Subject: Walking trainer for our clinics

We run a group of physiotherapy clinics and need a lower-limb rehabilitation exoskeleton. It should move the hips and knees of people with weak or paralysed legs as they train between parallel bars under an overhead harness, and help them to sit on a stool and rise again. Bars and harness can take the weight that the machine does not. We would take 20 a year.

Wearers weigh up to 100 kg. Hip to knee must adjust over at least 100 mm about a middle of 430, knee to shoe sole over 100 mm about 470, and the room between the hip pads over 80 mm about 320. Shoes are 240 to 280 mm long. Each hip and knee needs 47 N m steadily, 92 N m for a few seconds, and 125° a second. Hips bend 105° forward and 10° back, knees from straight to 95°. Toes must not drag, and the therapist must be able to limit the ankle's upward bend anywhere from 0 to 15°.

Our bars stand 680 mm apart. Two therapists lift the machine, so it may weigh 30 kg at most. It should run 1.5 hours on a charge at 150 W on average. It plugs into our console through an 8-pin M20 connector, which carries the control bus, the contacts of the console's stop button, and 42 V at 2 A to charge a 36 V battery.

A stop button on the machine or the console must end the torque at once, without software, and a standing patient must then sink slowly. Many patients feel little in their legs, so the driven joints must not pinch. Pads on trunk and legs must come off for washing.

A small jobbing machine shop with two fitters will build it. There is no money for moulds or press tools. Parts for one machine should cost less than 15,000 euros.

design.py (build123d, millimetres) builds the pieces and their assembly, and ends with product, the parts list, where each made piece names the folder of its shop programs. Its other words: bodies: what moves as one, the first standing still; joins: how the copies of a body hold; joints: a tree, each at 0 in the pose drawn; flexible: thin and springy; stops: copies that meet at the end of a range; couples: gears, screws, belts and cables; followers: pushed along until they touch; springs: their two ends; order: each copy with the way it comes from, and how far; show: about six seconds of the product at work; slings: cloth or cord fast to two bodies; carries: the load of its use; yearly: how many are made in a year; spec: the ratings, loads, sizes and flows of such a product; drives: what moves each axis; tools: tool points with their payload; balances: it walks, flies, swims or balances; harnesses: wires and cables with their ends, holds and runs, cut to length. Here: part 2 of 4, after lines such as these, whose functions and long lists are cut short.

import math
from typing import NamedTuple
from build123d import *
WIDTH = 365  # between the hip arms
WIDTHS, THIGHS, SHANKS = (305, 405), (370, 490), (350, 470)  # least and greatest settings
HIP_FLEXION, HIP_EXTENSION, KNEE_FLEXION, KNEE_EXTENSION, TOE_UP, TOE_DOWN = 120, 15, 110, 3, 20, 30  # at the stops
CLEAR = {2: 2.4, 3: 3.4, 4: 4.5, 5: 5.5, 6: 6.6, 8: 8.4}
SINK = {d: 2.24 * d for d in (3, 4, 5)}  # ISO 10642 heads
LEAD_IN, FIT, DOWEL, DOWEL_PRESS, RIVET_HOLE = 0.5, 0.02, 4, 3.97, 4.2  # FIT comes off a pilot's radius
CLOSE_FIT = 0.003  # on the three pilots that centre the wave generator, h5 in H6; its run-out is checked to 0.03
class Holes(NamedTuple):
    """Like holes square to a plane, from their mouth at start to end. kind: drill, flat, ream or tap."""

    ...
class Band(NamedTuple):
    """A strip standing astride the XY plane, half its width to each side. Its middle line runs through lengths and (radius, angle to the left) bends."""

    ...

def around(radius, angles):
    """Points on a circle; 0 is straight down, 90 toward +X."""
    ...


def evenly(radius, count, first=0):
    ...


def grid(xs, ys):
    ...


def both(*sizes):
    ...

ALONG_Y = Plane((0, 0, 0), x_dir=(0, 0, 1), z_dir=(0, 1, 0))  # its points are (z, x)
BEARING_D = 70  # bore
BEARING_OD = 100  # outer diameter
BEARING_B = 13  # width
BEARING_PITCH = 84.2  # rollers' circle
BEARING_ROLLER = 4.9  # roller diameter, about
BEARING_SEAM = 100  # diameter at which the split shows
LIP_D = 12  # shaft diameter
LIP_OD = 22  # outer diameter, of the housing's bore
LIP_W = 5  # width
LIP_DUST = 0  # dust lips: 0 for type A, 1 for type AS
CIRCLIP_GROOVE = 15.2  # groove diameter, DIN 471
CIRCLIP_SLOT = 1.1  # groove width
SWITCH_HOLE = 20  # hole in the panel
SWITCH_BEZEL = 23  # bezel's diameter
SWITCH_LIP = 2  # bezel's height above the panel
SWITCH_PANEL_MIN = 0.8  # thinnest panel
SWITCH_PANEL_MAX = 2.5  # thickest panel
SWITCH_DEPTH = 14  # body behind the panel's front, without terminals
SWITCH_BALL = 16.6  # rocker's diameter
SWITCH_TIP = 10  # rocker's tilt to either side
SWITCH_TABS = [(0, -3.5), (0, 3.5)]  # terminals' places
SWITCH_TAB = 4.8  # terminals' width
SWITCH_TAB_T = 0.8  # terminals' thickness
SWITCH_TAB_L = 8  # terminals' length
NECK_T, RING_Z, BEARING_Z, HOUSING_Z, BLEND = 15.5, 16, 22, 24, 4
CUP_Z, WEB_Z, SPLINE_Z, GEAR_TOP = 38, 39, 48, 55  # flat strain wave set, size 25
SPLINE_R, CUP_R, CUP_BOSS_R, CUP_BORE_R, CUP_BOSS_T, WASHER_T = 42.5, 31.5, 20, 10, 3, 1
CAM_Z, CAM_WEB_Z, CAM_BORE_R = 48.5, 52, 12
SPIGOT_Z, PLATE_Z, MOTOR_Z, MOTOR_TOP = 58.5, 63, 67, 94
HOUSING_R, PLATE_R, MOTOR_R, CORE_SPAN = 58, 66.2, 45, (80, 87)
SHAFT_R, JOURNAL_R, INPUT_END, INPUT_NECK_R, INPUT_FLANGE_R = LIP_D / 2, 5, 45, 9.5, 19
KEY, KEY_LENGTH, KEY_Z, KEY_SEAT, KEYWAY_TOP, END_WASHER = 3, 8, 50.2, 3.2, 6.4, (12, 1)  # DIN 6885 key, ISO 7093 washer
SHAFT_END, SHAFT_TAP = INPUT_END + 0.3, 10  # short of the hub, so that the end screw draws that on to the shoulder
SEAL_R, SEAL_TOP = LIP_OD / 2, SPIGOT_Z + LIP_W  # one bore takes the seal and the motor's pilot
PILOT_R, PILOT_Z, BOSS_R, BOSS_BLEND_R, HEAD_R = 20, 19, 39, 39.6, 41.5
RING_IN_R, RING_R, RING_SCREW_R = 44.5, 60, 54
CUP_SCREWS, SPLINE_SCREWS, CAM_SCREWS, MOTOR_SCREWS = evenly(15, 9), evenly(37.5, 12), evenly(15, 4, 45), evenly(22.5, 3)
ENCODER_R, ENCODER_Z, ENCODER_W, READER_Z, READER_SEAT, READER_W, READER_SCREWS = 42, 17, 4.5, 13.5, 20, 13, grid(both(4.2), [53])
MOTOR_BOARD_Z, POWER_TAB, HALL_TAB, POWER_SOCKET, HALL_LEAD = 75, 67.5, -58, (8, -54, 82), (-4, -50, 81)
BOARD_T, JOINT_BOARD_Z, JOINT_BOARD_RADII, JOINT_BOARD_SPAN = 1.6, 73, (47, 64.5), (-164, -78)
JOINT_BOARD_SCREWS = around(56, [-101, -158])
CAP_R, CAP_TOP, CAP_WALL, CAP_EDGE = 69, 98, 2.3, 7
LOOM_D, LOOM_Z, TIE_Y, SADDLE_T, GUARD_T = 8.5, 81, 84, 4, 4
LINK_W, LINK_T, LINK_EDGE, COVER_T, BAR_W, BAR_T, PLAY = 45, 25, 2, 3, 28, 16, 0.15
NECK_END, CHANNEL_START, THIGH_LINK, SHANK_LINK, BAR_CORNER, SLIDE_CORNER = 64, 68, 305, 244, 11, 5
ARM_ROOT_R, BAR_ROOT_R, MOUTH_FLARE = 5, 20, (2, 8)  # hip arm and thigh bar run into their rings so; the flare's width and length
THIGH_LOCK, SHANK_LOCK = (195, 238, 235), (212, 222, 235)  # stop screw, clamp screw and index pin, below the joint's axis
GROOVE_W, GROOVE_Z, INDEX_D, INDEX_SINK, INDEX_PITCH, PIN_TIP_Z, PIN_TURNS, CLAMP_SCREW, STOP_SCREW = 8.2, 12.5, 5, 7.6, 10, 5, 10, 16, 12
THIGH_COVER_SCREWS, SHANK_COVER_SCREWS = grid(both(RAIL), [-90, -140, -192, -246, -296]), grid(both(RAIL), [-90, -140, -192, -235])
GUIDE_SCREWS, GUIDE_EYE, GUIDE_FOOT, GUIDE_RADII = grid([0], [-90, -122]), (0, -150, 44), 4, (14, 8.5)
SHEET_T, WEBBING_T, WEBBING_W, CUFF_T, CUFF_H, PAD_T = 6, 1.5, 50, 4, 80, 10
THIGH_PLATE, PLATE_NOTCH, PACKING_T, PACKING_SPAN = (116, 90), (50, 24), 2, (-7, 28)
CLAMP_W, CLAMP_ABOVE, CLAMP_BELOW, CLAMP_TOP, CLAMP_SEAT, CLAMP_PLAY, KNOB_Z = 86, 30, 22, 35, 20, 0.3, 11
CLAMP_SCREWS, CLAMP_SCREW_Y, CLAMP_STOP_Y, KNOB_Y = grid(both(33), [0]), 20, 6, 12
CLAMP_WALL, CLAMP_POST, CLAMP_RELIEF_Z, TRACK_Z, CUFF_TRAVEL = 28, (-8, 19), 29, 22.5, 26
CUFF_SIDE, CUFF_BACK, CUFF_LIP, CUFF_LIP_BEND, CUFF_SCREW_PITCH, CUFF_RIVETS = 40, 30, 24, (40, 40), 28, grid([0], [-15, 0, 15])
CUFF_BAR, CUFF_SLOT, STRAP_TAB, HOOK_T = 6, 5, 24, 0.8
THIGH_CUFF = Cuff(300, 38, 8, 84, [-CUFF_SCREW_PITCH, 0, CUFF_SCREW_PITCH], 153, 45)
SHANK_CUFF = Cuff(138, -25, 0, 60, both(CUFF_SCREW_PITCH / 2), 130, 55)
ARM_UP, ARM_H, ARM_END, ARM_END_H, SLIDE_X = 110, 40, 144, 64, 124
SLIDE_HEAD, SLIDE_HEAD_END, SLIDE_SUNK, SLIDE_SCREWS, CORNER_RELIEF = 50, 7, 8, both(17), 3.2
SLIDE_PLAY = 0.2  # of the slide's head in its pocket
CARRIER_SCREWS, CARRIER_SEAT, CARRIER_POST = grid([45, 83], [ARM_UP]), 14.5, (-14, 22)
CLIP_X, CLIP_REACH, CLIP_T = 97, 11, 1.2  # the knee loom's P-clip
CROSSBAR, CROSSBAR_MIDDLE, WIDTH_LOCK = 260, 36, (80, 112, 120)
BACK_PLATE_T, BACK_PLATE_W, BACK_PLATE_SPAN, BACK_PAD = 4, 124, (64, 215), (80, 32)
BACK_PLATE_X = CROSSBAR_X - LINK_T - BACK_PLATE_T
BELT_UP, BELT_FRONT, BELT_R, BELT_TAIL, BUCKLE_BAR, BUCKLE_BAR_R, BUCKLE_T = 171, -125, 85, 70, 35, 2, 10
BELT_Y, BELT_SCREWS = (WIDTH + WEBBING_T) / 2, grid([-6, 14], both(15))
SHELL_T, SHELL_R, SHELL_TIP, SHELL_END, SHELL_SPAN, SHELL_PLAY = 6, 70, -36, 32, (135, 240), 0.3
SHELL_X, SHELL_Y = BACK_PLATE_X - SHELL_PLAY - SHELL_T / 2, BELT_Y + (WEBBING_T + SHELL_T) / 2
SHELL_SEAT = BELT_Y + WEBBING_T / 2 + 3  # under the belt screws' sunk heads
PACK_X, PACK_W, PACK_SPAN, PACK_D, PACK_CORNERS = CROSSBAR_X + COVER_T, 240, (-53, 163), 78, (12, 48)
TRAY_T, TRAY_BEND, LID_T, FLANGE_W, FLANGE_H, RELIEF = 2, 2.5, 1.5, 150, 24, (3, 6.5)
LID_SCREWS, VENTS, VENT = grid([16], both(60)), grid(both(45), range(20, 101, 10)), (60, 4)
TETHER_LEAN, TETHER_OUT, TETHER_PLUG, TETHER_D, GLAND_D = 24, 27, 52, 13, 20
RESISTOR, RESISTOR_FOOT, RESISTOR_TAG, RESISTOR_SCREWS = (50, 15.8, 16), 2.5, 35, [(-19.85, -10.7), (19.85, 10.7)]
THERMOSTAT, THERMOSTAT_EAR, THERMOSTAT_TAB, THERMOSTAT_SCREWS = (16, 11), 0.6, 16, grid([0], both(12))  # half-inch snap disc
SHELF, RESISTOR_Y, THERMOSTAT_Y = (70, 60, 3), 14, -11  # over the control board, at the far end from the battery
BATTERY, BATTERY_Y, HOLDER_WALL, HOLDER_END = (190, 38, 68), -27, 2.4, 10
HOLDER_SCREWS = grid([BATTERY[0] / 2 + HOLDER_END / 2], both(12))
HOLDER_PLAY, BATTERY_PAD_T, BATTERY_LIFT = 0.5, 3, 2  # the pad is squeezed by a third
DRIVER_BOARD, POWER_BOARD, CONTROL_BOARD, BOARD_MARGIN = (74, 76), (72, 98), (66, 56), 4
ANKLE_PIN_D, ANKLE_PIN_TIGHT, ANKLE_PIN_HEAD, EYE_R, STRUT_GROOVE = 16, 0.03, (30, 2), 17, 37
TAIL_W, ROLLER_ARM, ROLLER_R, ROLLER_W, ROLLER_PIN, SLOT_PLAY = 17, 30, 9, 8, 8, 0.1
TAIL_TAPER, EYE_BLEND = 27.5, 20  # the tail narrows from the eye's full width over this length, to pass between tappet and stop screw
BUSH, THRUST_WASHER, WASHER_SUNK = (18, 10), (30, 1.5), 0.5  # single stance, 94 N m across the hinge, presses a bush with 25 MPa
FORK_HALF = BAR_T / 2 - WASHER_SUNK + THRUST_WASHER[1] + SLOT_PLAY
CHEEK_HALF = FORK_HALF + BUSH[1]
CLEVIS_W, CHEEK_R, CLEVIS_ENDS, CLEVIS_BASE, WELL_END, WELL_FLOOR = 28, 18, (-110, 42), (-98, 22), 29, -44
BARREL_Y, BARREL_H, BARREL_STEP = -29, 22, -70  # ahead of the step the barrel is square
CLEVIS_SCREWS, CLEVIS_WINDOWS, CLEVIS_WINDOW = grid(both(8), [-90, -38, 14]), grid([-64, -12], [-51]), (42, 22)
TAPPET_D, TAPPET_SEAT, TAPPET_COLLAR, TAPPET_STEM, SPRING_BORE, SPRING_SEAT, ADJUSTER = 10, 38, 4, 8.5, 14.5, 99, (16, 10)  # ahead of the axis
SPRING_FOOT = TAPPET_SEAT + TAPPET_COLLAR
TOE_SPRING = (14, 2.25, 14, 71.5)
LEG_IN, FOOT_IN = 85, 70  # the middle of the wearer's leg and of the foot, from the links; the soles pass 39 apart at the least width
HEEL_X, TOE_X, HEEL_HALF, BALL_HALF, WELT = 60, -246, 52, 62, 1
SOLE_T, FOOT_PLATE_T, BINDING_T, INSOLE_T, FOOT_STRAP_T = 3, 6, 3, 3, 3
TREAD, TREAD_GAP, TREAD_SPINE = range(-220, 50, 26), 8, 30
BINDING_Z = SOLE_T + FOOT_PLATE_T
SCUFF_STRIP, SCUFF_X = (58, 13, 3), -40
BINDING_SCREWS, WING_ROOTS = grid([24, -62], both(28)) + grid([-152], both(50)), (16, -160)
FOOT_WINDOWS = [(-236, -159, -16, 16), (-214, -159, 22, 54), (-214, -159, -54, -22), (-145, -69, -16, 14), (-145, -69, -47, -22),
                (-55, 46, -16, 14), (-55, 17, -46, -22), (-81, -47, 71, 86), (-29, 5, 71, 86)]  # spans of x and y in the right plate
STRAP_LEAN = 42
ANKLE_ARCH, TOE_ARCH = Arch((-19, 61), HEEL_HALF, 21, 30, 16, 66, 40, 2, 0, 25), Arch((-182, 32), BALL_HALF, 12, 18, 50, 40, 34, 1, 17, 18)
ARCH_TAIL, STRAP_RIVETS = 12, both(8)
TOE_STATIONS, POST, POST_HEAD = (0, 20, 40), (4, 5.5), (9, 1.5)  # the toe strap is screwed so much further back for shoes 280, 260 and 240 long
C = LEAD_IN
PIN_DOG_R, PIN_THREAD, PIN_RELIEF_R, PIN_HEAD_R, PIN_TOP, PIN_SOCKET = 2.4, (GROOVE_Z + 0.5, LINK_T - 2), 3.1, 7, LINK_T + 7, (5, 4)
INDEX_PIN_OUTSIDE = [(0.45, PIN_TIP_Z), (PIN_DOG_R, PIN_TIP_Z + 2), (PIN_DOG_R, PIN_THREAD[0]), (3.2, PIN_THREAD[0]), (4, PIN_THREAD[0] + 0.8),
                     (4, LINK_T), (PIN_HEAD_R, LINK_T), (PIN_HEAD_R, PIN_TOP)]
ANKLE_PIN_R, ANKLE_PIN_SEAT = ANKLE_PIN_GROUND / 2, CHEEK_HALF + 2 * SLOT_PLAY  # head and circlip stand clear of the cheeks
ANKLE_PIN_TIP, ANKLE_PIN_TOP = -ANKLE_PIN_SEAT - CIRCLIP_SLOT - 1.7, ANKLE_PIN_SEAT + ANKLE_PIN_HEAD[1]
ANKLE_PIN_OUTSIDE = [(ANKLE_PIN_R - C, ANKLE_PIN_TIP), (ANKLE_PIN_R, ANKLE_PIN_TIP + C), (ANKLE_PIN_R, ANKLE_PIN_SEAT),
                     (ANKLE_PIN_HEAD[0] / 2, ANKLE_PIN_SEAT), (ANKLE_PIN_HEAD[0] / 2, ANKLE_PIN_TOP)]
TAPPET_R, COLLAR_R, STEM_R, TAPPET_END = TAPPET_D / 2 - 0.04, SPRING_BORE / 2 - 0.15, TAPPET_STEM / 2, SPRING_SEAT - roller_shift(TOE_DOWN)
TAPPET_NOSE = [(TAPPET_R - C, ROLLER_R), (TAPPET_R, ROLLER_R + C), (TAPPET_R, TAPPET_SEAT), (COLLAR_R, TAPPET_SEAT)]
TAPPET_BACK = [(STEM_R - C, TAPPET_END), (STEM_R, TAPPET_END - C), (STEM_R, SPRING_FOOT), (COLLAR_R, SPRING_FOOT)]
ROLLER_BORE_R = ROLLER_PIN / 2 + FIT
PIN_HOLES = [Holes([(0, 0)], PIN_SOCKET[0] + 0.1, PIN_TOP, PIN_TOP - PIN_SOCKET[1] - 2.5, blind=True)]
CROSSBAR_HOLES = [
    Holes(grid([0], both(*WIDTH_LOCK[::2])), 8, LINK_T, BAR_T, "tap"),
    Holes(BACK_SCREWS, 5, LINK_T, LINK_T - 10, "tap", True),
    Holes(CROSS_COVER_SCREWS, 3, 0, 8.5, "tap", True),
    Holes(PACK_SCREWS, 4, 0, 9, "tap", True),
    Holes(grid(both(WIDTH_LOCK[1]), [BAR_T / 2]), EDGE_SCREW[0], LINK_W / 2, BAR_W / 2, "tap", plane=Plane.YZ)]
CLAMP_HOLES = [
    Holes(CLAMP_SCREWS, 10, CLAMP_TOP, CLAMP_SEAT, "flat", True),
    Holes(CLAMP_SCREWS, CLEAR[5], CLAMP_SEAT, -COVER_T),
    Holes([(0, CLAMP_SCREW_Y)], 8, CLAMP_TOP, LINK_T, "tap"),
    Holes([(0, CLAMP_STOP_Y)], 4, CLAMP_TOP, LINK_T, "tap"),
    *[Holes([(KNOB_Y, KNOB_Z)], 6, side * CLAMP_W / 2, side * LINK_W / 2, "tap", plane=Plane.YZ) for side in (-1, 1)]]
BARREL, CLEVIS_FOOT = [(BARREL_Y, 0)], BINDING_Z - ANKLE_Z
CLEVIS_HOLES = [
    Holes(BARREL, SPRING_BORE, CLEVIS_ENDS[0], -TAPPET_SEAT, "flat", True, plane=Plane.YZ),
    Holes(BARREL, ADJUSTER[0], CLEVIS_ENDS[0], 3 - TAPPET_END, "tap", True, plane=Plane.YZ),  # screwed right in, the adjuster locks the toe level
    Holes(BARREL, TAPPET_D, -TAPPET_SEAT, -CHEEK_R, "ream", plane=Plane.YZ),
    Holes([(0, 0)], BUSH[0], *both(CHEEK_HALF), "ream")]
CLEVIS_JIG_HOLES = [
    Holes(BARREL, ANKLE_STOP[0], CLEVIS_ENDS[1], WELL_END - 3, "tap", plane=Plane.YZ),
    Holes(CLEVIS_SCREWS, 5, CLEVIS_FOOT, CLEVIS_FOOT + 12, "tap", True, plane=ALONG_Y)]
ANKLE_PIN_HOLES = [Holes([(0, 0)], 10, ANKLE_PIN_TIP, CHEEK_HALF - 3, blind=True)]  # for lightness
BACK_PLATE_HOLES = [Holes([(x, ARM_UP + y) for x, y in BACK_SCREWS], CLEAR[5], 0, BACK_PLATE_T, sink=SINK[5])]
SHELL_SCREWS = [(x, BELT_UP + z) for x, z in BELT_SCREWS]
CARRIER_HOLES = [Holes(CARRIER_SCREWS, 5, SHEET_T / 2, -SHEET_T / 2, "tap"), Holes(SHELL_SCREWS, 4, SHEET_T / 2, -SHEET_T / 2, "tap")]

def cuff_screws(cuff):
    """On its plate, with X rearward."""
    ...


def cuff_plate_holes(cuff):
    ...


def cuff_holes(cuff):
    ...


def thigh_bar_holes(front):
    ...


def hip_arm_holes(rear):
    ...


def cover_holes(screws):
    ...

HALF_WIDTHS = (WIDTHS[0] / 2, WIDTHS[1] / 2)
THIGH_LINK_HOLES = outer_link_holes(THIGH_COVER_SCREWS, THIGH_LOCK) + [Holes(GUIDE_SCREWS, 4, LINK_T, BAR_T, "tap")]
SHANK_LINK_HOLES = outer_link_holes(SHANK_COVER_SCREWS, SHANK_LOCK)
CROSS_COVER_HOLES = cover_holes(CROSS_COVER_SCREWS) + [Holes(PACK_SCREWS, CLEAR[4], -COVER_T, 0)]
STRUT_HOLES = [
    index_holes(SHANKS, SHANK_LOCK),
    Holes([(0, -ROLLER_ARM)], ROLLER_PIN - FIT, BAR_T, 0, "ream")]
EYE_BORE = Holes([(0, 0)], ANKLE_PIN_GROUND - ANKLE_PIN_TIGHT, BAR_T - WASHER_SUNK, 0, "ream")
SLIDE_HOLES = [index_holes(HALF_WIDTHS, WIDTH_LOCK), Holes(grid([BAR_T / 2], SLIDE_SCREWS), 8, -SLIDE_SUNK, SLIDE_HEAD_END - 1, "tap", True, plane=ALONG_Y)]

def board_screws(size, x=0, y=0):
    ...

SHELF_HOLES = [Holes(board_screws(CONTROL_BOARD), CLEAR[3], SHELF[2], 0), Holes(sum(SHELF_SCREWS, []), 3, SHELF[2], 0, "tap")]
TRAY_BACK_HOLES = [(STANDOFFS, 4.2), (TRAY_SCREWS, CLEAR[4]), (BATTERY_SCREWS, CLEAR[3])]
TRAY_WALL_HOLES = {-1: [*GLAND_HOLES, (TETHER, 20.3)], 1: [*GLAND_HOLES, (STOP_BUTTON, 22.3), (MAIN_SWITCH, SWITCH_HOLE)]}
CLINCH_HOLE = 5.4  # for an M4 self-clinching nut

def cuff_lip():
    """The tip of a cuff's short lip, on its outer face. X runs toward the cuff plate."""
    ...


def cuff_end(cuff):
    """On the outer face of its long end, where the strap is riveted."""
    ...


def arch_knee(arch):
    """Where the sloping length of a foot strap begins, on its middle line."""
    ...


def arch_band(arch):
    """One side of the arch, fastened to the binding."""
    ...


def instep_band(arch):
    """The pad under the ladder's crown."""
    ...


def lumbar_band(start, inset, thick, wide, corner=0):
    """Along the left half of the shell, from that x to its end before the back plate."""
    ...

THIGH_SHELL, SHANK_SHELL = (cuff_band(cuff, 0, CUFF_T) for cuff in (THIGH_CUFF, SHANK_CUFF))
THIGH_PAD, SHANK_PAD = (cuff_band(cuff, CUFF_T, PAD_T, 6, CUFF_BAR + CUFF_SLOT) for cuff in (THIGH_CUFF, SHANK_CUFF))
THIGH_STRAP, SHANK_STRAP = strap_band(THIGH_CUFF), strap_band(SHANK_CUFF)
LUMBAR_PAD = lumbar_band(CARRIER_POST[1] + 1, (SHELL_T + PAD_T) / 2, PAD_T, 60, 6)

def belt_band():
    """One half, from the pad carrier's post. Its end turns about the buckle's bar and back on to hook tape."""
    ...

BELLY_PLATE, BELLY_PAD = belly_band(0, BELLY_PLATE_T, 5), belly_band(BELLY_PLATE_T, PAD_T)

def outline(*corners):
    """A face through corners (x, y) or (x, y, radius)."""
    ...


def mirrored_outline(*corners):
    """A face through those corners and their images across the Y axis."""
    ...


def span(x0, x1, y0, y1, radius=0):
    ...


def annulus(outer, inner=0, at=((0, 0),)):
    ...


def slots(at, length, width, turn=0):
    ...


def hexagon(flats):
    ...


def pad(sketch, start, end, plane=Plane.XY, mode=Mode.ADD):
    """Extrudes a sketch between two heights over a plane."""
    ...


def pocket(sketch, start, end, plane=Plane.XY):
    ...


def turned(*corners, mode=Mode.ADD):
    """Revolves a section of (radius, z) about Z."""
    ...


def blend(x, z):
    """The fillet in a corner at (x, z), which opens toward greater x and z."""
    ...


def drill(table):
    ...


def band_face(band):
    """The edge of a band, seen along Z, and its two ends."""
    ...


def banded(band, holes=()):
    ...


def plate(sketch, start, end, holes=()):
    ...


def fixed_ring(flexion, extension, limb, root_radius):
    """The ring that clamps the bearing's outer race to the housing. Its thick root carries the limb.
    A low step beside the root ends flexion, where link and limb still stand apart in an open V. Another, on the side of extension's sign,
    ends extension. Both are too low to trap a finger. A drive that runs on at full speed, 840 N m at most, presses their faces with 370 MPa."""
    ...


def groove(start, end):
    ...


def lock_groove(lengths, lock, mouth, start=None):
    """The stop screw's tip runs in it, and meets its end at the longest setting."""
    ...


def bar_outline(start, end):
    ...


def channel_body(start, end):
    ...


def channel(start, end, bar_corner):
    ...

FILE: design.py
def cuff_track(cuff):
    """The cuff clamp's screws run in it, and its ends stop them"""
    return groove(CLAMP_STOP_Y - cuff.at - 2.5, CLAMP_SCREW_Y - cuff.at + CUFF_TRAVEL + 4)


def outer_link(length, cuff, holes):
    """The drive's output arm, and the channel in which the next bar slides. The neck is blended into boss and channel."""
    with BuildPart() as link:
        with BuildSketch(mode=Mode.PRIVATE) as head:
            Circle(HEAD_R)
            add(span(-LINK_W / 2, LINK_W / 2, -NECK_END, 0))
            fillet([v for v in head.vertices() if -HEAD_R < v.Y < -1], 6)
        pad(head.sketch, 0, ENCODER_Z)
        turned((BOSS_BLEND_R, LINK_T), (BOSS_BLEND_R, NECK_T, BLEND), (length, NECK_T), (length, LINK_T), mode=Mode.SUBTRACT)
        pad(blend(-NECK_END, NECK_T), *both(LINK_W / 2), Plane.YZ)
        turned((0, NECK_T), (BOSS_R - FIT, NECK_T), (BOSS_R - FIT, BEARING_Z - C), (BOSS_R - FIT - C, BEARING_Z), (0, BEARING_Z))
        turned((0, 0), (PILOT_R, 0), (PILOT_R, BEARING_Z - C), (PILOT_R + C, BEARING_Z), (0, BEARING_Z), mode=Mode.SUBTRACT)
        channel_body(-length, -NECK_END)
        channel(-CHANNEL_START, -length, BAR_CORNER)
        pocket(cuff_track(cuff), TRACK_Z, LINK_T)
        drill(holes)
    return link.part


def make_thigh_outer_link():
    """Its mouth flares, and takes the bar's root at the shortest thigh."""
    half, (wider, deep) = (BAR_W + PLAY) / 2, MOUTH_FLARE
    with BuildPart() as link:
        add(outer_link(THIGH_LINK, THIGH_CUFF, THIGH_LINK_HOLES))
        pocket(mirrored_outline((half + wider, -THIGH_LINK), (half, deep - THIGH_LINK)), 0, BAR_T + PLAY)
    return link.part


def make_shank_outer_link():
    return outer_link(SHANK_LINK, SHANK_CUFF, SHANK_LINK_HOLES)


def thigh_inner_link(front):
    with BuildPart() as link:
        fixed_ring(KNEE_FLEXION, front * KNEE_EXTENSION, bar_outline(0, THIGHS[0] - CHANNEL_START), BAR_ROOT_R)
        lock_groove(THIGHS, THIGH_LOCK, THIGH_LINK)
        drill(thigh_bar_holes(front))
    return link.part


def make_thigh_inner_link():
    return thigh_inner_link(-1)


def make_right_thigh_inner_link():
    return thigh_inner_link(1)


WASHER_SEAT_R, ROLLER_ROOF = THRUST_WASHER[0] / 2 + SLOT_PLAY, ROLLER_R + 1 - ROLLER_ARM
ROLLER_SLOT = [BAR_T / 2 + z for z in both(ROLLER_W / 2 + SLOT_PLAY)]


def make_lower_strut():
    """It ends in the ankle's eye, with a forked tail for the roller."""
    with BuildPart() as strut:
        with BuildSketch() as face:
            add([bar_outline(0, SHANKS[0] - CHANNEL_START), slots([(0, -ROLLER_ARM / 2)], ROLLER_ARM + TAIL_W, TAIL_W, 90),
                 mirrored_outline((TAIL_W / 2, -ROLLER_ARM), (TAIL_W / 2, -TAIL_TAPER, 6), (EYE_R, 0))])
            Circle(EYE_R)
            fillet([v for v in face.vertices() if abs(math.hypot(v.X, v.Y) - EYE_R) < 0.01 and abs(v.Y) > 1], EYE_BLEND)
        extrude(amount=BAR_T)
        for side, inward in ((0, 1), (BAR_T, -1)):
            pocket(annulus(WASHER_SEAT_R), side, side + inward * WASHER_SUNK)
        pocket(span(*both(EYE_R), -2 * ROLLER_ARM, ROLLER_ROOF), *ROLLER_SLOT)
        lock_groove(SHANKS, SHANK_LOCK, SHANK_LINK, STRUT_GROOVE)
        drill([*STRUT_HOLES, EYE_BORE])
    return strut.part


def cover(start, end, screws):
    return plate(span(-LINK_W / 2, LINK_W / 2, start, end, 2), -COVER_T, 0, cover_holes(screws))


def make_thigh_cover():
    return cover(-THIGH_LINK, -NECK_END, THIGH_COVER_SCREWS)


def make_shank_cover():
    return cover(-SHANK_LINK, -NECK_END, SHANK_COVER_SCREWS)


def make_index_pin():
    """Its head seats on the link only when its point is in a hole."""
    with BuildPart() as pin:
        turned((0, PIN_TIP_Z), *INDEX_PIN_OUTSIDE, (0, PIN_TOP))
        pocket(annulus(PIN_HEAD_R, PIN_RELIEF_R), PIN_THREAD[1], LINK_T)
        drill(PIN_HOLES)
        pocket(hexagon(PIN_SOCKET[0]), PIN_TOP - PIN_SOCKET[1], PIN_TOP)
    return pin.part


def make_loom_guide():
    """The knee loom slides through its eye when the thigh's length is set"""
    (_, y, z), (outer, inner) = GUIDE_EYE, GUIDE_RADII
    with BuildPart() as guide:
        pad(outline((LINK_T, -9), (z, -outer), (z, outer), (LINK_T, 9)), y - 4, y + 4, ALONG_Y)
        pad(annulus(outer, at=[(z, 0)]), y - 4, y + 4, ALONG_Y)
        pocket(annulus(inner, at=[(z, 0)]), y - 4, y + 4, ALONG_Y)
        fillet(guide.edges().filter_by(GeomType.CIRCLE).group_by(SortBy.RADIUS)[0], 3)
        pad(outline((-9, y - 4), (9, y - 4), (9, GUIDE_SCREWS[0][1] + 9, 8), (-9, GUIDE_SCREWS[0][1] + 9, 8)), LINK_T, LINK_T + GUIDE_FOOT)
        drill([Holes(GUIDE_SCREWS, CLEAR[4], LINK_T, LINK_T + GUIDE_FOOT)])
    return guide.part


# ================================================================ cuffs
def make_cuff_clamp():
    """Straddles the link. Its hollow edge clears the knee drive at the shortest thigh."""
    with BuildPart() as clamp:
        with BuildSketch(Plane.XY.offset(-COVER_T)) as face:
            add(span(-CLAMP_W / 2, CLAMP_W / 2, -CLAMP_BELOW - 10, CLAMP_ABOVE))
            add(annulus(RING_R + 1, at=[(0, THIGH_CUFF.at - THIGHS[0])]), mode=Mode.SUBTRACT)
            fillet(face.vertices(), 3)
        extrude(amount=COVER_T + CLAMP_TOP)
        chamfer(clamp.edges().group_by(Axis.Z)[-1], LINK_EDGE)
        pocket(span(-(LINK_W + CLAMP_PLAY) / 2, (LINK_W + CLAMP_PLAY) / 2, -CLAMP_W, CLAMP_W), -COVER_T, LINK_T + CLAMP_PLAY)
        for x, y in grid(both(CLAMP_WALL), CLAMP_POST):
            pocket(span(x, 2 * x, y, math.copysign(CLAMP_W, y), 5.5), -COVER_T, CLAMP_RELIEF_Z)
        drill(CLAMP_HOLES)
    return clamp.part


def centred(size, radius):
    return span(-size[0] / 2, size[0] / 2, -size[1] / 2, size[1] / 2, radius)


def make_cuff_packing():
    """Stands the cuff plate off, so that the knee's shield and the shank's cover pass it at the shortest thigh"""
    with BuildPart() as packing:
        pad(span(*both(CLAMP_W / 2), *PACKING_SPAN, 3), 0, PACKING_T)
        pocket(slots([(0, cuff_screws(THIGH_CUFF)[0][1])], CUFF_SCREW_PITCH + 2 * THIGH_CUFF.ahead + 6, 6), 0, PACKING_T)
        drill([Holes(CLAMP_SCREWS, CLEAR[5], 0, PACKING_T)])
    return packing.part


def make_thigh_cuff_plate():
    x, y, notch = THIGH_PLATE[0] / 2, THIGH_PLATE[1] / 2, PLATE_NOTCH[0] / 2
    face = mirrored_outline((notch, PLATE_NOTCH[1] - y, 6), (notch, -y, 3), (x, -y, 8), (x, y, 8))
    return plate(face, -SHEET_T / 2, SHEET_T / 2, cuff_plate_holes(THIGH_CUFF))


def make_shank_cuff_plate():
    face = mirrored_outline((CUFF_SIDE / 2 + 2, SHANK_CUFF.above - 22, 6), (CLAMP_W / 2, PACKING_SPAN[0], 6), (CLAMP_W / 2, PACKING_SPAN[1], 6))
    return plate(face, -SHEET_T / 2, SHEET_T / 2, cuff_plate_holes(SHANK_CUFF))


def cuff_shell(band, cuff):
    with BuildPart() as shell:
        add(banded(band, cuff_holes(cuff)))
        pocket(slots([(CUFF_BAR + CUFF_SLOT / 2, 0)], WEBBING_W + CUFF_SLOT + 1, CUFF_SLOT, 90), -CUFF_T, 0, cuff_lip())
    return shell.part


def make_thigh_cuff():
    return cuff_shell(THIGH_SHELL, THIGH_CUFF)


def make_shank_cuff():
    return cuff_shell(SHANK_SHELL, SHANK_CUFF)


def make_thigh_pad():
    return banded(THIGH_PAD)


def make_shank_pad():
    return banded(SHANK_PAD)


def make_thigh_strap():
    return banded(THIGH_STRAP, [Holes(CUFF_RIVETS, RIVET_HOLE, 0, WEBBING_T, plane=cuff_end(THIGH_CUFF))])


def make_shank_strap():
    return banded(SHANK_STRAP, [Holes(CUFF_RIVETS, RIVET_HOLE, 0, WEBBING_T, plane=cuff_end(SHANK_CUFF))])


# ================================================================ pelvis
def slide_pocket(rear):
    """Its corners are relieved for the slide's square head."""
    size = BAR_T + SLIDE_PLAY, SLIDE_HEAD + SLIDE_PLAY
    return Pos(rear * SLIDE_X, ARM_UP) * (centred(size, 0) + annulus(CORNER_RELIEF, at=grid(both(size[0] / 2 - 2), both(size[1] / 2 - 2))))


def hip_arm(rear):
    """Rises from the hip drive and runs back to the width slide, whose head sits in a pocket."""
    half, (low, high), (bottom, top) = LINK_W / 2, *[[ARM_UP + y for y in both(height / 2)] for height in (ARM_H, ARM_END_H)]
    flare, boss = SLIDE_X - 30, SLIDE_X - 16
    corners = [(-half, 0, 0), (half, 0, 0), (half, low, 16), (flare, low, 12), (boss, bottom, 8), (ARM_END, bottom, 8),
               (ARM_END, top, 8), (boss, top, 8), (flare, high, 12), (-half, high, 40)]
    with BuildPart() as arm:
        fixed_ring(HIP_FLEXION, rear * HIP_EXTENSION, outline(*[(rear * x, y, r) for x, y, r in corners]), ARM_ROOT_R)
        pocket(slide_pocket(rear), 0, SLIDE_SUNK)
        drill(hip_arm_holes(rear))
    return arm.part


def make_left_hip_arm():
    return hip_arm(1)


def make_right_hip_arm():
    return hip_arm(-1)


def make_pelvic_slide():
    """Two M8 at 20 kN each keep its head shut on the hip arm up to 330 N m; single stance asks 220."""
    head, bar = SLIDE_HEAD / 2, BAR_W / 2
    with BuildPart() as slide:
        pad(mirrored_outline((head - 1, -SLIDE_SUNK), (head, 1 - SLIDE_SUNK), (head, SLIDE_HEAD_END, 3), (bar, SLIDE_HEAD_END + head - bar, 9),
                             (bar, (WIDTHS[0] - CROSSBAR_MIDDLE) / 2, SLIDE_CORNER)), 0, BAR_T)
        lock_groove(HALF_WIDTHS, WIDTH_LOCK, CROSSBAR / 2)
        drill(SLIDE_HOLES)
    return slide.part


def make_crossbar():
    with BuildPart() as bar:
        channel_body(-CROSSBAR / 2, CROSSBAR / 2)
        for side in (-1, 1):
            channel(side * CROSSBAR_MIDDLE / 2, side * CROSSBAR / 2, SLIDE_CORNER)
        drill(CROSSBAR_HOLES)
    return bar.part


def make_crossbar_cover():
    return plate(centred((LINK_W, CROSSBAR), 2), -COVER_T, 0, CROSS_COVER_HOLES)


def make_back_plate():
    """The halves of the lumbar shell slide across its wide head."""
    (low, high), stem, head = BACK_PLATE_SPAN, BACK_PAD[0] / 2, BACK_PLATE_W / 2
    with BuildPart() as back:
        pad(mirrored_outline((stem, low, 10), (stem, ARM_UP, 20), (head, SHELL_SPAN[0] + 5, 10), (head, high, 10)), 0, BACK_PLATE_T)
        pocket(span(-30, 30, 155, 200, 12), 0, BACK_PLATE_T)
        drill(BACK_PLATE_HOLES)
    return back.part


def make_lumbar_shell():
    """The left half. It rises from its wing to the small of the back, and moves with its hip arm when the width is set."""
    low, high = SHELL_SPAN
    side_view = outline((SHELL_TIP, low), (BACK_PLATE_X + 5, low), (BACK_PLATE_X + 5, high), (70, high, 60), (SHELL_TIP, 200, 18))
    with BuildPart() as shell:
        pad(band_face(lumbar_band(SHELL_TIP, 0, SHELL_T, high - low))[0], low, high)
        pad(side_view, -WIDTH, WIDTH, Plane.XZ, Mode.INTERSECT)
        pocket(slots(grid([-72, -90, -108], [BELT_UP + 12]), 56, 8, 90), SHELL_X - SHELL_T, BACK_PLATE_X, Plane.YZ)  # vents
        drill([Holes(SHELL_SCREWS, 8, SHELL_Y + SHELL_T / 2, SHELL_SEAT, "flat", True, plane=Plane.XZ),
               Holes(SHELL_SCREWS, CLEAR[4], SHELL_SEAT, BELT_Y, plane=Plane.XZ)])
    return shell.part


def make_right_lumbar_shell():
    with BuildPart() as shell:
        add(mirror(make_lumbar_shell(), Plane.XZ, mode=Mode.PRIVATE))
    return shell.part


def make_lumbar_pad():
    return banded(LUMBAR_PAD)


def make_waist_strap():
    return banded(belt_band(), [Holes(BELT_SCREWS, CLEAR[4], 0, WIDTH, plane=Plane.XZ)])


def make_belly_plate():
    """Bridges the buckle, and spreads the 550 N of both hips' rated torque over the pad: 17 kPa"""
    return banded(BELLY_PLATE)


def make_belly_pad():
    return banded(BELLY_PAD)


def make_back_pad():
    return plate(centred(BACK_PAD, 10), 0, PAD_T)


def make_pad_carrier():
    """Its tongue backs the front of the hip pad. Its post, behind the shell, takes the belt."""
    low, top, (front, rear) = ARM_UP - ARM_H / 2, BELT_UP + WEBBING_W / 2, CARRIER_POST
    face = outline((-68, low - 4, 5), (front, low - 9, 30), (40, low + 2, 30), (96, low + 2, 4), (96, low + 34, 4), (rear, low + 34, 10),
                   (rear, top, 5), (front, top, 5), (front, low + 8, 12), (-68, low + 8, 5))
    return plate(face, -SHEET_T / 2, SHEET_T / 2, CARRIER_HOLES)


def make_hip_pad():
    face = outline((-76, 78, 18), (84, 78, 18), (84, 128, 18), (CARRIER_POST[1], 128, 8), (CARRIER_POST[1], 200, 8), (-24, 200, 12), (-24, 128, 12), (-76, 128, 18))
    return plate(face, -PAD_T / 2, PAD_T / 2)


# ================================================================ pack
def tray_side():
    """A side wall as (Y, Z)."""
    low, high = PACK_SPAN
    return outline((low, 0), (high, 0), (high, PACK_D, PACK_CORNERS[1]), (low, PACK_D, PACK_CORNERS[0]))


def folded_u(low, high, depth):
    """The edge of a sheet with both ends bent up."""
    t, r = TRAY_T, TRAY_BEND
    return outline((low, depth), (low, 0, r + t), (high, 0, r + t), (high, depth), (high - t, depth), (high - t, t, r), (low + t, t, r), (low + t, depth))


def make_pack_tray():
    low, high = PACK_SPAN
    bend = TRAY_T + TRAY_BEND
    with BuildPart() as tray:
        pad(folded_u(-PACK_W / 2, PACK_W / 2, PACK_D), -high, -low, Plane.XZ)
        pad(tray_side(), -PACK_W, PACK_W, Plane.YZ, Mode.INTERSECT)
        for edge, inward in ((low, 1), (high, -1)):
            pocket(span(-FLANGE_W / 2, FLANGE_W / 2, edge, edge + inward * bend), 0, TRAY_T)
            for side in (-1, 1):
                pocket(span(side * FLANGE_W / 2, side * (FLANGE_W / 2 + RELIEF[0]), edge, edge + inward * RELIEF[1]), 0, TRAY_T)
        pad(folded_u(low, high, FLANGE_H), -FLANGE_W / 2, FLANGE_W / 2, Plane.YZ)
        drill([Holes(at, d, 0, TRAY_T) for at, d in TRAY_BACK_HOLES])
        drill([Holes([at], d, 0, side * PACK_W, plane=Plane.YZ) for side, holes in TRAY_WALL_HOLES.items() for at, d in holes])
        drill([Holes(LID_SCREWS, CLINCH_HOLE, low, high, plane=ALONG_Y)])
    return tray.part


LID = Band((0, PACK_SPAN[0] - LID_T / 2), 0,
           [PACK_D - PACK_CORNERS[0], (PACK_CORNERS[0] + LID_T / 2, 90), PACK_SPAN[1] - PACK_SPAN[0] - sum(PACK_CORNERS),
            (PACK_CORNERS[1] + LID_T / 2, 90), PACK_D - PACK_CORNERS[1]], LID_T, PACK_W, 2)


def make_pack_lid():
    """X is rearward, Y up, Z across the pack."""
    with BuildPart() as lid:
        add(banded(LID))
        pocket(slots([(y, x) for x, y in VENTS], *VENT, 90), PACK_D, PACK_D + LID_T, Plane.YZ)
        drill([Holes(LID_SCREWS, CLEAR[4] + 0.5, -PACK_W, PACK_W, plane=Plane.XZ)])
    return lid.part


def make_battery_holder():
    """A cup over one end of the battery"""
    end, half, deep = BATTERY[0] / 2, BATTERY[1] / 2 + HOLDER_PLAY, BATTERY[2] + BATTERY_LIFT
    with BuildPart() as holder:
        pad(span(end - 15, end + HOLDER_END, -half - HOLDER_WALL, half + HOLDER_WALL, 1), 0, deep + HOLDER_WALL)
        pocket(span(0, end + HOLDER_PLAY, -half, half), 0, deep)
        pocket(outline((end + HOLDER_END, 12), (end + 3, 20), (end + 3, 2 * deep), (end + HOLDER_END, 2 * deep)), -2 * half, 2 * half, Plane.XZ)
        pocket(annulus(2, at=HOLDER_SCREWS), 0, 7)
    return holder.part


def make_battery_pad():
    return plate(centred((BATTERY[0] - 40, BATTERY[1] - 2), 4), 0, BATTERY_PAD_T)

def make_resistor_shelf():
    """The brake resistor's heat sink"""
    return plate(centred(SHELF, 4), 0, SHELF[2], SHELF_HOLES)


def bare_board(size):
    return plate(centred(size, 2), 0, BOARD_T, [Holes(board_screws(size), 3.2, 0, BOARD_T)])


def make_driver_board():
    return bare_board(DRIVER_BOARD)


def make_power_board():
    return bare_board(POWER_BOARD)


def make_control_board():
    return bare_board(CONTROL_BOARD)


def make_joint_board():
    with BuildPart() as board:
        pad(annulus(*JOINT_BOARD_RADII[::-1]), 0, BOARD_T)
        pad(outline((0, 0), *around(2 * CAP_R, JOINT_BOARD_SPAN)), 0, BOARD_T, mode=Mode.INTERSECT)
        drill([Holes(JOINT_BOARD_SCREWS, 3.2, 0, BOARD_T)])
    return board.part


# ================================================================ ankle and foot
def clevis_well():
    """The room for the strut's eye and tail, seen from above."""
    return centred((2 * WELL_END, 2 * FORK_HALF), 8.5)


def make_ankle_clevis():
    """Two cheeks on a barrel, and a foot with two rows of screws. It serves either leg."""
    (front, rear), (toe, heel), (low, top) = CLEVIS_ENDS, CLEVIS_BASE, [BARREL_Y + y for y in both(BARREL_H / 2)]
    side_view = outline((CHEEK_R, 0), (-CHEEK_R, 0), (-CHEEK_R, top, 9), (front, top, 2), (front, low, 2), (toe, low, 9), (toe, CLEVIS_FOOT, 1),
                        (heel, CLEVIS_FOOT, 1), (heel, low, 14), (rear, low, 2), (rear, top, 2), (CHEEK_R, top, 9))
    with BuildPart() as clevis:
        pad(side_view, *both(CLEVIS_W / 2))
        pad(annulus(CHEEK_R), *both(CHEEK_HALF))
        pocket(clevis_well(), -CHEEK_R, -WELL_FLOOR, Plane.XZ)
        for side in (-1, 1):
            pocket(span(2 * front, BARREL_STEP, low - 2, CHEEK_R, 9), side * BARREL_H / 2, side * CLEVIS_W)
        pocket(slots(CLEVIS_WINDOWS, *CLEVIS_WINDOW), *both(CLEVIS_W / 2))
        drill(CLEVIS_HOLES + CLEVIS_JIG_HOLES)
    return clevis.part


def make_ankle_roller():
    return plate(annulus(ROLLER_R, ROLLER_BORE_R), *both(ROLLER_W / 2))


def make_ankle_tappet():
    """Its collar seats at neutral. Its stem guides the spring, and meets the adjuster with the toe right down."""
    with BuildPart() as tappet:
        turned((0, ROLLER_R), *TAPPET_NOSE, *TAPPET_BACK[::-1], (0, TAPPET_END))
    return tappet.part


def make_ankle_pin():
    """Pressed into the strut's eye, it turns in the two bushes."""
    with BuildPart() as pin:
        turned((0, ANKLE_PIN_TIP), *ANKLE_PIN_OUTSIDE, (0, ANKLE_PIN_TOP))
        pocket(annulus(ANKLE_PIN_D, CIRCLIP_GROOVE / 2), -ANKLE_PIN_SEAT - CIRCLIP_SLOT, -ANKLE_PIN_SEAT)
        drill(ANKLE_PIN_HOLES)
    return pin.part


def make_toe_lift_spring():
    outer, wire = TOE_SPRING[:2]
    return plate(annulus(outer / 2, outer / 2 - wire), 0, SPRING_SEAT - SPRING_FOOT)


def make_scuff_strip():
    return plate(centred(SCUFF_STRIP, 5), 0, SCUFF_STRIP[2])


def foot_edge(more):
    """One side of the binding's plan from heel to toe, grown all round."""
    heel, ball = HEEL_HALF + more, BALL_HALF + more
    return [(HEEL_X + more, heel, heel - 1), (-72, heel, 150 - more), (-130, ball, 150 + more), (TOE_X - more, ball, ball - 8)]


def footprint(more):
    return outline(*foot_edge(more), *[(x, -y, r) for x, y, r in foot_edge(more)[::-1]])


def clevis_screws(side):
    return [(x, side * (FOOT_IN + BAR_T / 2 + z)) for z, x in CLEVIS_SCREWS]


def foot_plate_holes(side):
    return [Holes(BINDING_SCREWS, 3, BINDING_Z, SOLE_T, "tap"), Holes(clevis_screws(side), CLEAR[5], SOLE_T, BINDING_Z, sink=SINK[5])]


def winged_footprint(side):
    """The plan of plate and sole, with a wing on that side which carries the clevis."""
    (front, rear), edge, inner = CLEVIS_BASE, FOOT_IN + (BAR_T + CLEVIS_W) / 2 + 2 * WELT, foot_edge(WELT)
    outer = [(HEEL_X + WELT, WING_ROOTS[0], HEEL_HALF), (rear + 3, edge, 8), (front - 3, edge, 20), (WING_ROOTS[1], BALL_HALF + WELT, 60), inner[-1]]
    return outline(*[(x, side * y, r) for x, y, r in outer], *[(x, -side * y, r) for x, y, r in inner[::-1]])


def foot_plate(side):
    with BuildPart() as foot:
        pad(winged_footprint(side), SOLE_T, BINDING_Z)
        for x0, x1, y0, y1 in FOOT_WINDOWS:
            pocket(span(x0, x1, side * y0, side * y1, 7), SOLE_T, BINDING_Z)
        drill(foot_plate_holes(side))
    return foot.part


def make_left_foot_plate():
    return foot_plate(-1)


def make_right_foot_plate():
    return foot_plate(1)


def make_sole():
    """The right one; turned over, the left. Its edge is cut into lugs, between which a key reaches the clevis's screws."""
    with BuildPart() as sole:
        pad(winged_footprint(1), *both(SOLE_T / 2))
        pocket(slots(grid(TREAD, both(TREAD_SPINE + BALL_HALF)), 2 * BALL_HALF, TREAD_GAP, 90), *both(SOLE_T / 2))
    return sole.part


BINDING_FLOOR = BINDING_Z + BINDING_T
STRAP_ANCHORS = [ANKLE_ARCH.anchor] + [(TOE_ARCH.anchor[0] + back, TOE_ARCH.anchor[1]) for back in TOE_STATIONS]


def make_binding():
    """A tray for shoes up to EU 46, 98 wide at the heel and 118 at the ball, with an open toe, a high heel cup and an ear for each strap."""
    side_view = outline((TOE_X - 1, 0), (HEEL_X + 1, 0), (HEEL_X + 1, 98), (-26, 84, 18), (-58, 40, 30), (-100, 34, 50), (-132, 46, 25), (-182, 46, 12),
                        (-216, BINDING_FLOOR), (TOE_X - 1, BINDING_FLOOR))
    with BuildPart() as binding:
        pad(footprint(0), BINDING_Z, 100)
        pocket(footprint(-BINDING_T), BINDING_FLOOR, 100)
        pad(side_view, -FOOT_IN, FOOT_IN, Plane.XZ, Mode.INTERSECT)
        drill([Holes(BINDING_SCREWS, CLEAR[3], BINDING_FLOOR, BINDING_Z, sink=SINK[3]),
               Holes([(x + a, z + b) for x, z in STRAP_ANCHORS for a, b in evenly(STRAP_RIVETS[1], 2, 90 + STRAP_LEAN)],
                     RIVET_HOLE, -FOOT_IN, FOOT_IN, plane=Plane.XZ)])
    return binding.part


def make_insole():
    return plate(footprint(-BINDING_T - 3), BINDING_FLOOR, BINDING_FLOOR + INSOLE_T)


def ratchet_seat(arch, side):
    """On the outside of a foot strap, in the middle of its slope: X up the strap, Z away from the foot."""
    slope = math.radians(arch.slope)
    along, out = Vector(-side * math.sin(slope), math.cos(slope)), Vector(side * math.cos(slope), math.sin(slope))
    x, y = arch_knee(arch)
    return Plane(Vector(side * x, y) + along * arch.run / 2 + out * FOOT_STRAP_T / 2, x_dir=along, z_dir=out)


def foot_strap(arch):
    return banded(arch_band(arch), [Holes(grid([0], STRAP_RIVETS), RIVET_HOLE, 0, FOOT_IN, plane=Plane.YZ),
                                    Holes(grid(STRAP_RIVETS, [0]), RIVET_HOLE, 0, -FOOT_STRAP_T, plane=ratchet_seat(arch, 1))])


def make_ankle_strap():
    return foot_strap(ANKLE_ARCH)


def make_toe_strap():
    return foot_strap(TOE_ARCH)


def make_ankle_pad():
    return banded(instep_band(ANKLE_ARCH))


def make_toe_pad():
    return banded(instep_band(TOE_ARCH))


# ================================================================ bought units
def make_bearing_outer_ring():
    """The bearing is sealed on both sides; its lips are not drawn"""
    p, h, c = BEARING_PITCH / 2, BEARING_ROLLER * 0.707, BEARING_B / 2
    with BuildPart() as ring:
        with BuildSketch(Plane.XZ):
            with BuildLine():  # the V is the rollers' track
                Polyline((p + 0.25, 0), (BEARING_OD / 2, 0), (BEARING_OD / 2, BEARING_B), (p + 0.25, BEARING_B), (p + 0.25, c + h), (p + 0.25 + h, c), (p + 0.25, c - h), close=True)
            make_face()
        revolve(axis=Axis.Z)
        chamfer(ring.edges().filter_by(GeomType.CIRCLE).group_by(SortBy.RADIUS)[-1], BEARING_B * 0.05)
        with BuildSketch(Plane.XZ):  # the seam, if this is the split ring
            with Locations((BEARING_SEAM / 2, c)):
                Rectangle(0.8, BEARING_B * 0.04)
        revolve(axis=Axis.Z, mode=Mode.SUBTRACT)
    return ring.part


def make_bearing_inner_ring():
    p, h, c = BEARING_PITCH / 2, BEARING_ROLLER * 0.707, BEARING_B / 2
    with BuildPart() as ring:
        with BuildSketch(Plane.XZ):
            with BuildLine():  # the row of crossed rollers is drawn as one ridge on this ring
                Polyline((BEARING_D / 2, 0), (p - 0.25, 0), (p - 0.25, c - h), (p, c - h), (p + h, c), (p, c + h), (p - 0.25, c + h), (p - 0.25, BEARING_B), (BEARING_D / 2, BEARING_B), close=True)
            make_face()
        revolve(axis=Axis.Z)
        chamfer(ring.edges().filter_by(GeomType.CIRCLE).group_by(SortBy.RADIUS)[0], BEARING_B * 0.05)
        with BuildSketch(Plane.XZ):  # the seam, if this is the split ring
            with Locations((BEARING_SEAM / 2, c)):
                Rectangle(0.8, BEARING_B * 0.04)
        revolve(axis=Axis.Z, mode=Mode.SUBTRACT)
    return ring.part


def make_circular_spline():
    with BuildPart() as ring:
        pad(annulus(SPLINE_R, CUP_R + 0.3), SPLINE_Z, GEAR_TOP)
        chamfer(ring.edges().filter_by(GeomType.CIRCLE).group_by(SortBy.RADIUS)[-1], C)
        drill([Holes(SPLINE_SCREWS, CLEAR[3], SPLINE_Z, GEAR_TOP)])
    return ring.part


def make_flexspline():
    with BuildPart() as cup:
        turned((CUP_BORE_R + C, CUP_Z), (CUP_BOSS_R, CUP_Z), (CUP_BOSS_R, CUP_Z + 0.4), (CUP_R, CUP_Z + 0.4, 2), (CUP_R, GEAR_TOP), (CUP_R - 0.9, GEAR_TOP),
               (CUP_R - 0.9, CUP_Z + 1.2, 1.2), (CUP_BOSS_R, CUP_Z + 1.2), (CUP_BOSS_R, CUP_Z + CUP_BOSS_T), (CUP_BORE_R, CUP_Z + CUP_BOSS_T), (CUP_BORE_R, CUP_Z + C))
        drill([Holes(CUP_SCREWS, CLEAR[5], CUP_Z, CUP_Z + CUP_BOSS_T)])
    return cup.part


def make_wave_generator():
    with BuildPart() as cam:
        turned((CAM_BORE_R, CAM_Z), (CUP_R - 1, CAM_Z), (CUP_R - 1, GEAR_TOP), (21, GEAR_TOP), (21, CAM_WEB_Z), (CAM_BORE_R + C, CAM_WEB_Z), (CAM_BORE_R, CAM_WEB_Z - C))
        pocket(annulus(28, 24), GEAR_TOP - 1.5, GEAR_TOP)  # between the races of its thin bearing
        drill([Holes(CAM_SCREWS, 3, CAM_WEB_Z, CAM_Z)])
    return cam.part


def make_motor_stator():
    """Flange, bearing tower and plain round core, and the sensor board with the phase socket and the Hall lead's boot."""
    top = MOTOR_BOARD_Z + BOARD_T
    with BuildPart() as stator:
        turned((SHAFT_R + FIT, SEAL_TOP + 0.3), (SEAL_R - CLOSE_FIT, SEAL_TOP + 0.3), (SEAL_R - CLOSE_FIT, MOTOR_Z), (30, MOTOR_Z), (30, MOTOR_BOARD_Z),
               (MOTOR_R, MOTOR_BOARD_Z), (MOTOR_R, top), (13, top), (13, MOTOR_TOP - 3.05), (SHAFT_R + FIT, MOTOR_TOP - 3.05))
        pad(annulus(39.5, 13), *CORE_SPAN)
        pad(Rot(0, 0, POWER_TAB) * span(-9, 9, -62, -40), MOTOR_BOARD_Z, top)
        pad(Rot(0, 0, POWER_TAB) * span(-4, POWER_SOCKET[0], POWER_SOCKET[1] - 7, POWER_SOCKET[1] + 7), top, POWER_SOCKET[2] + 5.5)
        pad(Rot(0, 0, HALL_TAB) * span(-4, 4, -54, -40), MOTOR_BOARD_Z, top)
        pad(Rot(0, 0, HALL_TAB) * span(HALL_LEAD[0], 3, HALL_LEAD[1] - 3.5, HALL_LEAD[1] + 3.5), top, HALL_LEAD[2] + 3)
        drill([Holes(MOTOR_SCREWS, 5, MOTOR_Z, MOTOR_BOARD_Z + 0.5)])
    return stator.part


def make_motor_windings():
    with BuildPart() as coils:
        for z in (CORE_SPAN[0] - 1.25, CORE_SPAN[1] + 1.25):
            with Locations((0, 0, z)), PolarLocations(31, 18):
                Box(14, 7.5, 2.5)
    return coils.part


def key_outline():
    return slots([(0, KEY_Z)], KEY_LENGTH, KEY, 90)


def make_motor_rotor():
    rim = MOTOR_BOARD_Z + 2.5
    with BuildPart() as rotor:
        turned((0, SHAFT_END), (JOURNAL_R - C, SHAFT_END), (JOURNAL_R, SHAFT_END + C), (JOURNAL_R, GEAR_TOP), (SHAFT_R, GEAR_TOP), (SHAFT_R, MOTOR_TOP - 3),
               (40, MOTOR_TOP - 3), (40, rim), (MOTOR_R, rim), (MOTOR_R, MOTOR_TOP, 2), (0, MOTOR_TOP))
        pocket(annulus(7, at=evenly(27, 6)), MOTOR_TOP - 3, MOTOR_TOP)
        pocket(key_outline(), KEY_SEAT, SHAFT_R, Plane.YZ)
        drill([Holes([(0, 0)], 4, SHAFT_END, SHAFT_END + SHAFT_TAP, "tap", True)])
    return rotor.part


def make_shaft_key():
    with BuildPart() as key:
        pad(key_outline(), KEY_SEAT, KEY_SEAT + KEY, Plane.YZ)
    return key.part


def make_lip_seal():
    r, h, w = LIP_D / 2, (LIP_OD - LIP_D) / 2, LIP_W  # h is the room between shaft and housing
    ring = [(0.93, 0), (1, 0.1), (1, 0.9), (0.93, 1), (0.76, 1), (0.72, 0.95), (0.72, 0.28)]
    # the lip touches the shaft at 0.72 of the width: steep (45 deg) on the oil side, shallow (25 deg) on the air side
    lip = [(0.3, 0.28), (0.25, 0.42), (0.3, 0.56), (0.3, 0.76), (0.36, 0.8), (0.36, 0.88), (0.3, 0.95), (0.23, 0.95), (0, 0.72), (0.205, 0.28), (0.22, 0)]
    with BuildPart() as seal:
        with BuildSketch(Plane.XZ):
            with BuildLine():
                Polyline(*[(r + a * h, b * w) for a, b in ring], *[(r + a * w, b * w) for a, b in lip], close=True)
            make_face()
            with Locations((r + 0.34 * w, 0.66 * w)):
                Circle(0.07 * w)  # the garter spring, in its groove, a little to the air side of the edge
            if LIP_DUST:
                with BuildLine():
                    Polyline(*[(r + a * w, b * w) for a, b in [(0.25, 0.02), (0.25, 0.2), (0, 0.1), (0, 0.04)]], close=True)
                make_face()
        revolve(axis=Axis.Z)
    return seal.part


def make_o_ring():
    with BuildPart() as ring:
        Torus((82 + 1.5) / 2, 1.5 / 2)
    return ring.part


def make_encoder_ring():
    return plate(annulus(ENCODER_R, BOSS_R), ENCODER_Z, ENCODER_Z + ENCODER_W)


def make_encoder_reader():
    face = outline((-READER_W / 2, ENCODER_R + 0.35), (READER_W / 2, ENCODER_R + 0.35), (READER_W / 2, HOUSING_R - 1, 3), (-READER_W / 2, HOUSING_R - 1, 3))
    return plate(face, READER_Z, READER_SEAT, [Holes(READER_SCREWS, CLEAR[2], READER_Z, READER_SEAT)])


def make_battery():
    return plate(centred(BATTERY, 6), 0, BATTERY[2])


def make_brake_resistor():
    long, wide, high = RESISTOR
    with BuildPart() as resistor:
        pad(outline((-wide / 2, 0), (wide / 2, 0), (wide / 2, high, 4), (-wide / 2, high, 4)), *both(long / 2), Plane.YZ)
        pad(span(-2, 2, high / 2 - 0.5, high / 2 + 0.5), *both(RESISTOR_TAG), Plane.YZ)
        for x, y in RESISTOR_SCREWS:
            pad(span(x - 5, x + 5, 0, y + math.copysign(3.8, y)), 0, RESISTOR_FOOT)
        drill([Holes(RESISTOR_SCREWS, 3.2, 0, RESISTOR_FOOT)])
    return resistor.part


def make_thermostat():
    """Its cap lies on the shelf, under a bracket with two ears; its tabs lie flat."""
    size, high = THERMOSTAT
    with BuildPart() as switch:
        turned((0, 0), (size / 2, 0), (size / 2, high, 0.4), (0, high))
        pad(slots([(0, 0)], 2 * THERMOSTAT_SCREWS[1][1] + 8, 8, 90), 0, THERMOSTAT_EAR)
        for side in (-1, 1):
            pad(span(side * 2, side * THERMOSTAT_TAB, *both(SWITCH_TAB / 2)), high, high + SWITCH_TAB_T)
        drill([Holes(THERMOSTAT_SCREWS, CLEAR[3], 0, THERMOSTAT_EAR)])
    return switch.part


def make_cable_gland():
    """Its halves close round a loom that has its plugs on; they are drawn as one"""
    with BuildPart() as gland:
        turned((0, -8), (GLAND_D / 2, -8), (GLAND_D / 2, 0), (GLAND_D / 2 + 1, 0), (GLAND_D / 2 + 1, 14, 3), (0, 14))
        pad(hexagon(GLAND_D + 5), 0, 7)
        pocket(annulus(LOOM_D / 2 + 0.1), -8, 14)
    return gland.part


def make_loom_clip():
    eye = [(CLIP_REACH, CLIP_T + LOOM_D / 2)]
    with BuildPart() as clip:
        pad(outline((-5, -5, 3), (CLIP_REACH, -5), (CLIP_REACH, 5), (-5, 5, 3)), 0, 2 * CLIP_T)
        pad(annulus(LOOM_D / 2 + CLIP_T, at=eye), -5, 5, Plane.XZ)
        pocket(annulus(LOOM_D / 2, at=eye), -5, 5, Plane.XZ)
        drill([Holes([(0, 0)], CLEAR[4], 0, 2 * CLIP_T)])
    return clip.part


def panel_nut(thread, flats, thick):
    return plate(hexagon(flats), 0, thick, [Holes([(0, 0)], thread, 0, thick)])


def make_stop_button_body():
    with BuildPart() as body:
        turned((0, -26), (10, -26), (10, -13), (11, -13), (11, 0), (15, 0), (15, 9, 1), (8.1, 9), (8.1, 2), (0, 2))
    return body.part


def make_stop_button_head():
    with BuildPart() as head:
        turned((0, 7), (8, 7), (8, 15), (20, 15, 1.5), (20, 28, 8), (0, 28))
    return head.part


def make_switch_body():
    r, down = SWITCH_HOLE / 2 - 0.15, (Align.CENTER, Align.CENTER, Align.MAX)
    with BuildPart() as body:
        Cylinder(SWITCH_BEZEL / 2, SWITCH_LIP, align=(Align.CENTER, Align.CENTER, Align.MIN))
        fillet(body.edges().group_by(Axis.Z)[-1], SWITCH_LIP / 2)
        Cylinder(r, SWITCH_DEPTH, align=down)
        with BuildSketch(Plane.XZ):
            for s in (-1, 1):
                with BuildLine():
                    Polyline((s * (r - 1), -SWITCH_PANEL_MIN), (s * (r + 0.15), -SWITCH_PANEL_MIN), (s * (r + 0.9), -SWITCH_PANEL_MAX - 0.4), (s * (r - 0.2), -SWITCH_DEPTH + 1), (s * (r - 1), -SWITCH_DEPTH + 1), close=True)
                make_face()
        extrude(amount=2.5, both=True)  # sprung wings: their slope grips the hole's back edge at any panel thickness
        Sphere(SWITCH_BALL / 2 + 0.2, mode=Mode.SUBTRACT)  # the seat that the rocker tips in
        with Locations(*[(x, y, 0.5 - SWITCH_DEPTH) for x, y in SWITCH_TABS]):
            Box(SWITCH_TAB, SWITCH_TAB_T, SWITCH_TAB_L + 0.5, align=down)
        with Locations(*[Location((x, y, 3 - SWITCH_DEPTH - SWITCH_TAB_L), (90, 0, 0)) for x, y in SWITCH_TABS]):
            Cylinder(SWITCH_TAB / 6, 2, mode=Mode.SUBTRACT)
    return body.part


def make_switch_rocker():
    r, up = SWITCH_BALL / 2, SWITCH_LIP - 0.2
    with BuildPart() as rocker:
        with Locations(Location((0, 0, 0), (SWITCH_TIP, 0, 0))):
            Sphere(r)  # a ball cut to a rocker, so that it tips in its seat without a gap
            with Locations((0, 0, -r / 2)):
                Box(2 * r, 2 * r, r, align=(Align.CENTER, Align.CENTER, Align.MAX), mode=Mode.SUBTRACT)
            for side, align in ((1, Align.MIN), (-1, Align.MAX)):
                with Locations(Location((0, 0, up), (side * SWITCH_TIP, 0, 0))):
                    Box(3 * r, 3 * r, 2 * r, align=(Align.CENTER, align, Align.MIN), mode=Mode.SUBTRACT)
            with Locations(Location((0, 0, up), (SWITCH_TIP, 0, 0))):
                with Locations((0, r / 2, 0)):
                    Box(r / 12, r / 3, 0.4, mode=Mode.SUBTRACT)  # I
            with Locations(Location((0, 0, up), (-SWITCH_TIP, 0, 0))):
                with Locations((0, -r / 2, 0)):
                    Torus(r / 6, r / 24, mode=Mode.SUBTRACT)  # O
    return rocker.part


def make_tether_socket():
    """Its flange bears on the outside of the wall."""
    with BuildPart() as socket:
        turned((0, -10), (10, -10), (10, 0), (12.5, 0), (12.5, 2.5), (10, 2.5), (10, 11), (0, 11))
    return socket.part


def make_tether_plug_ring():
    with BuildPart() as ring:
        turned((10, 3), (12, 3), (12, 16, 1), (8, 16), (8, 13.5), (10, 13.5))
    return ring.part
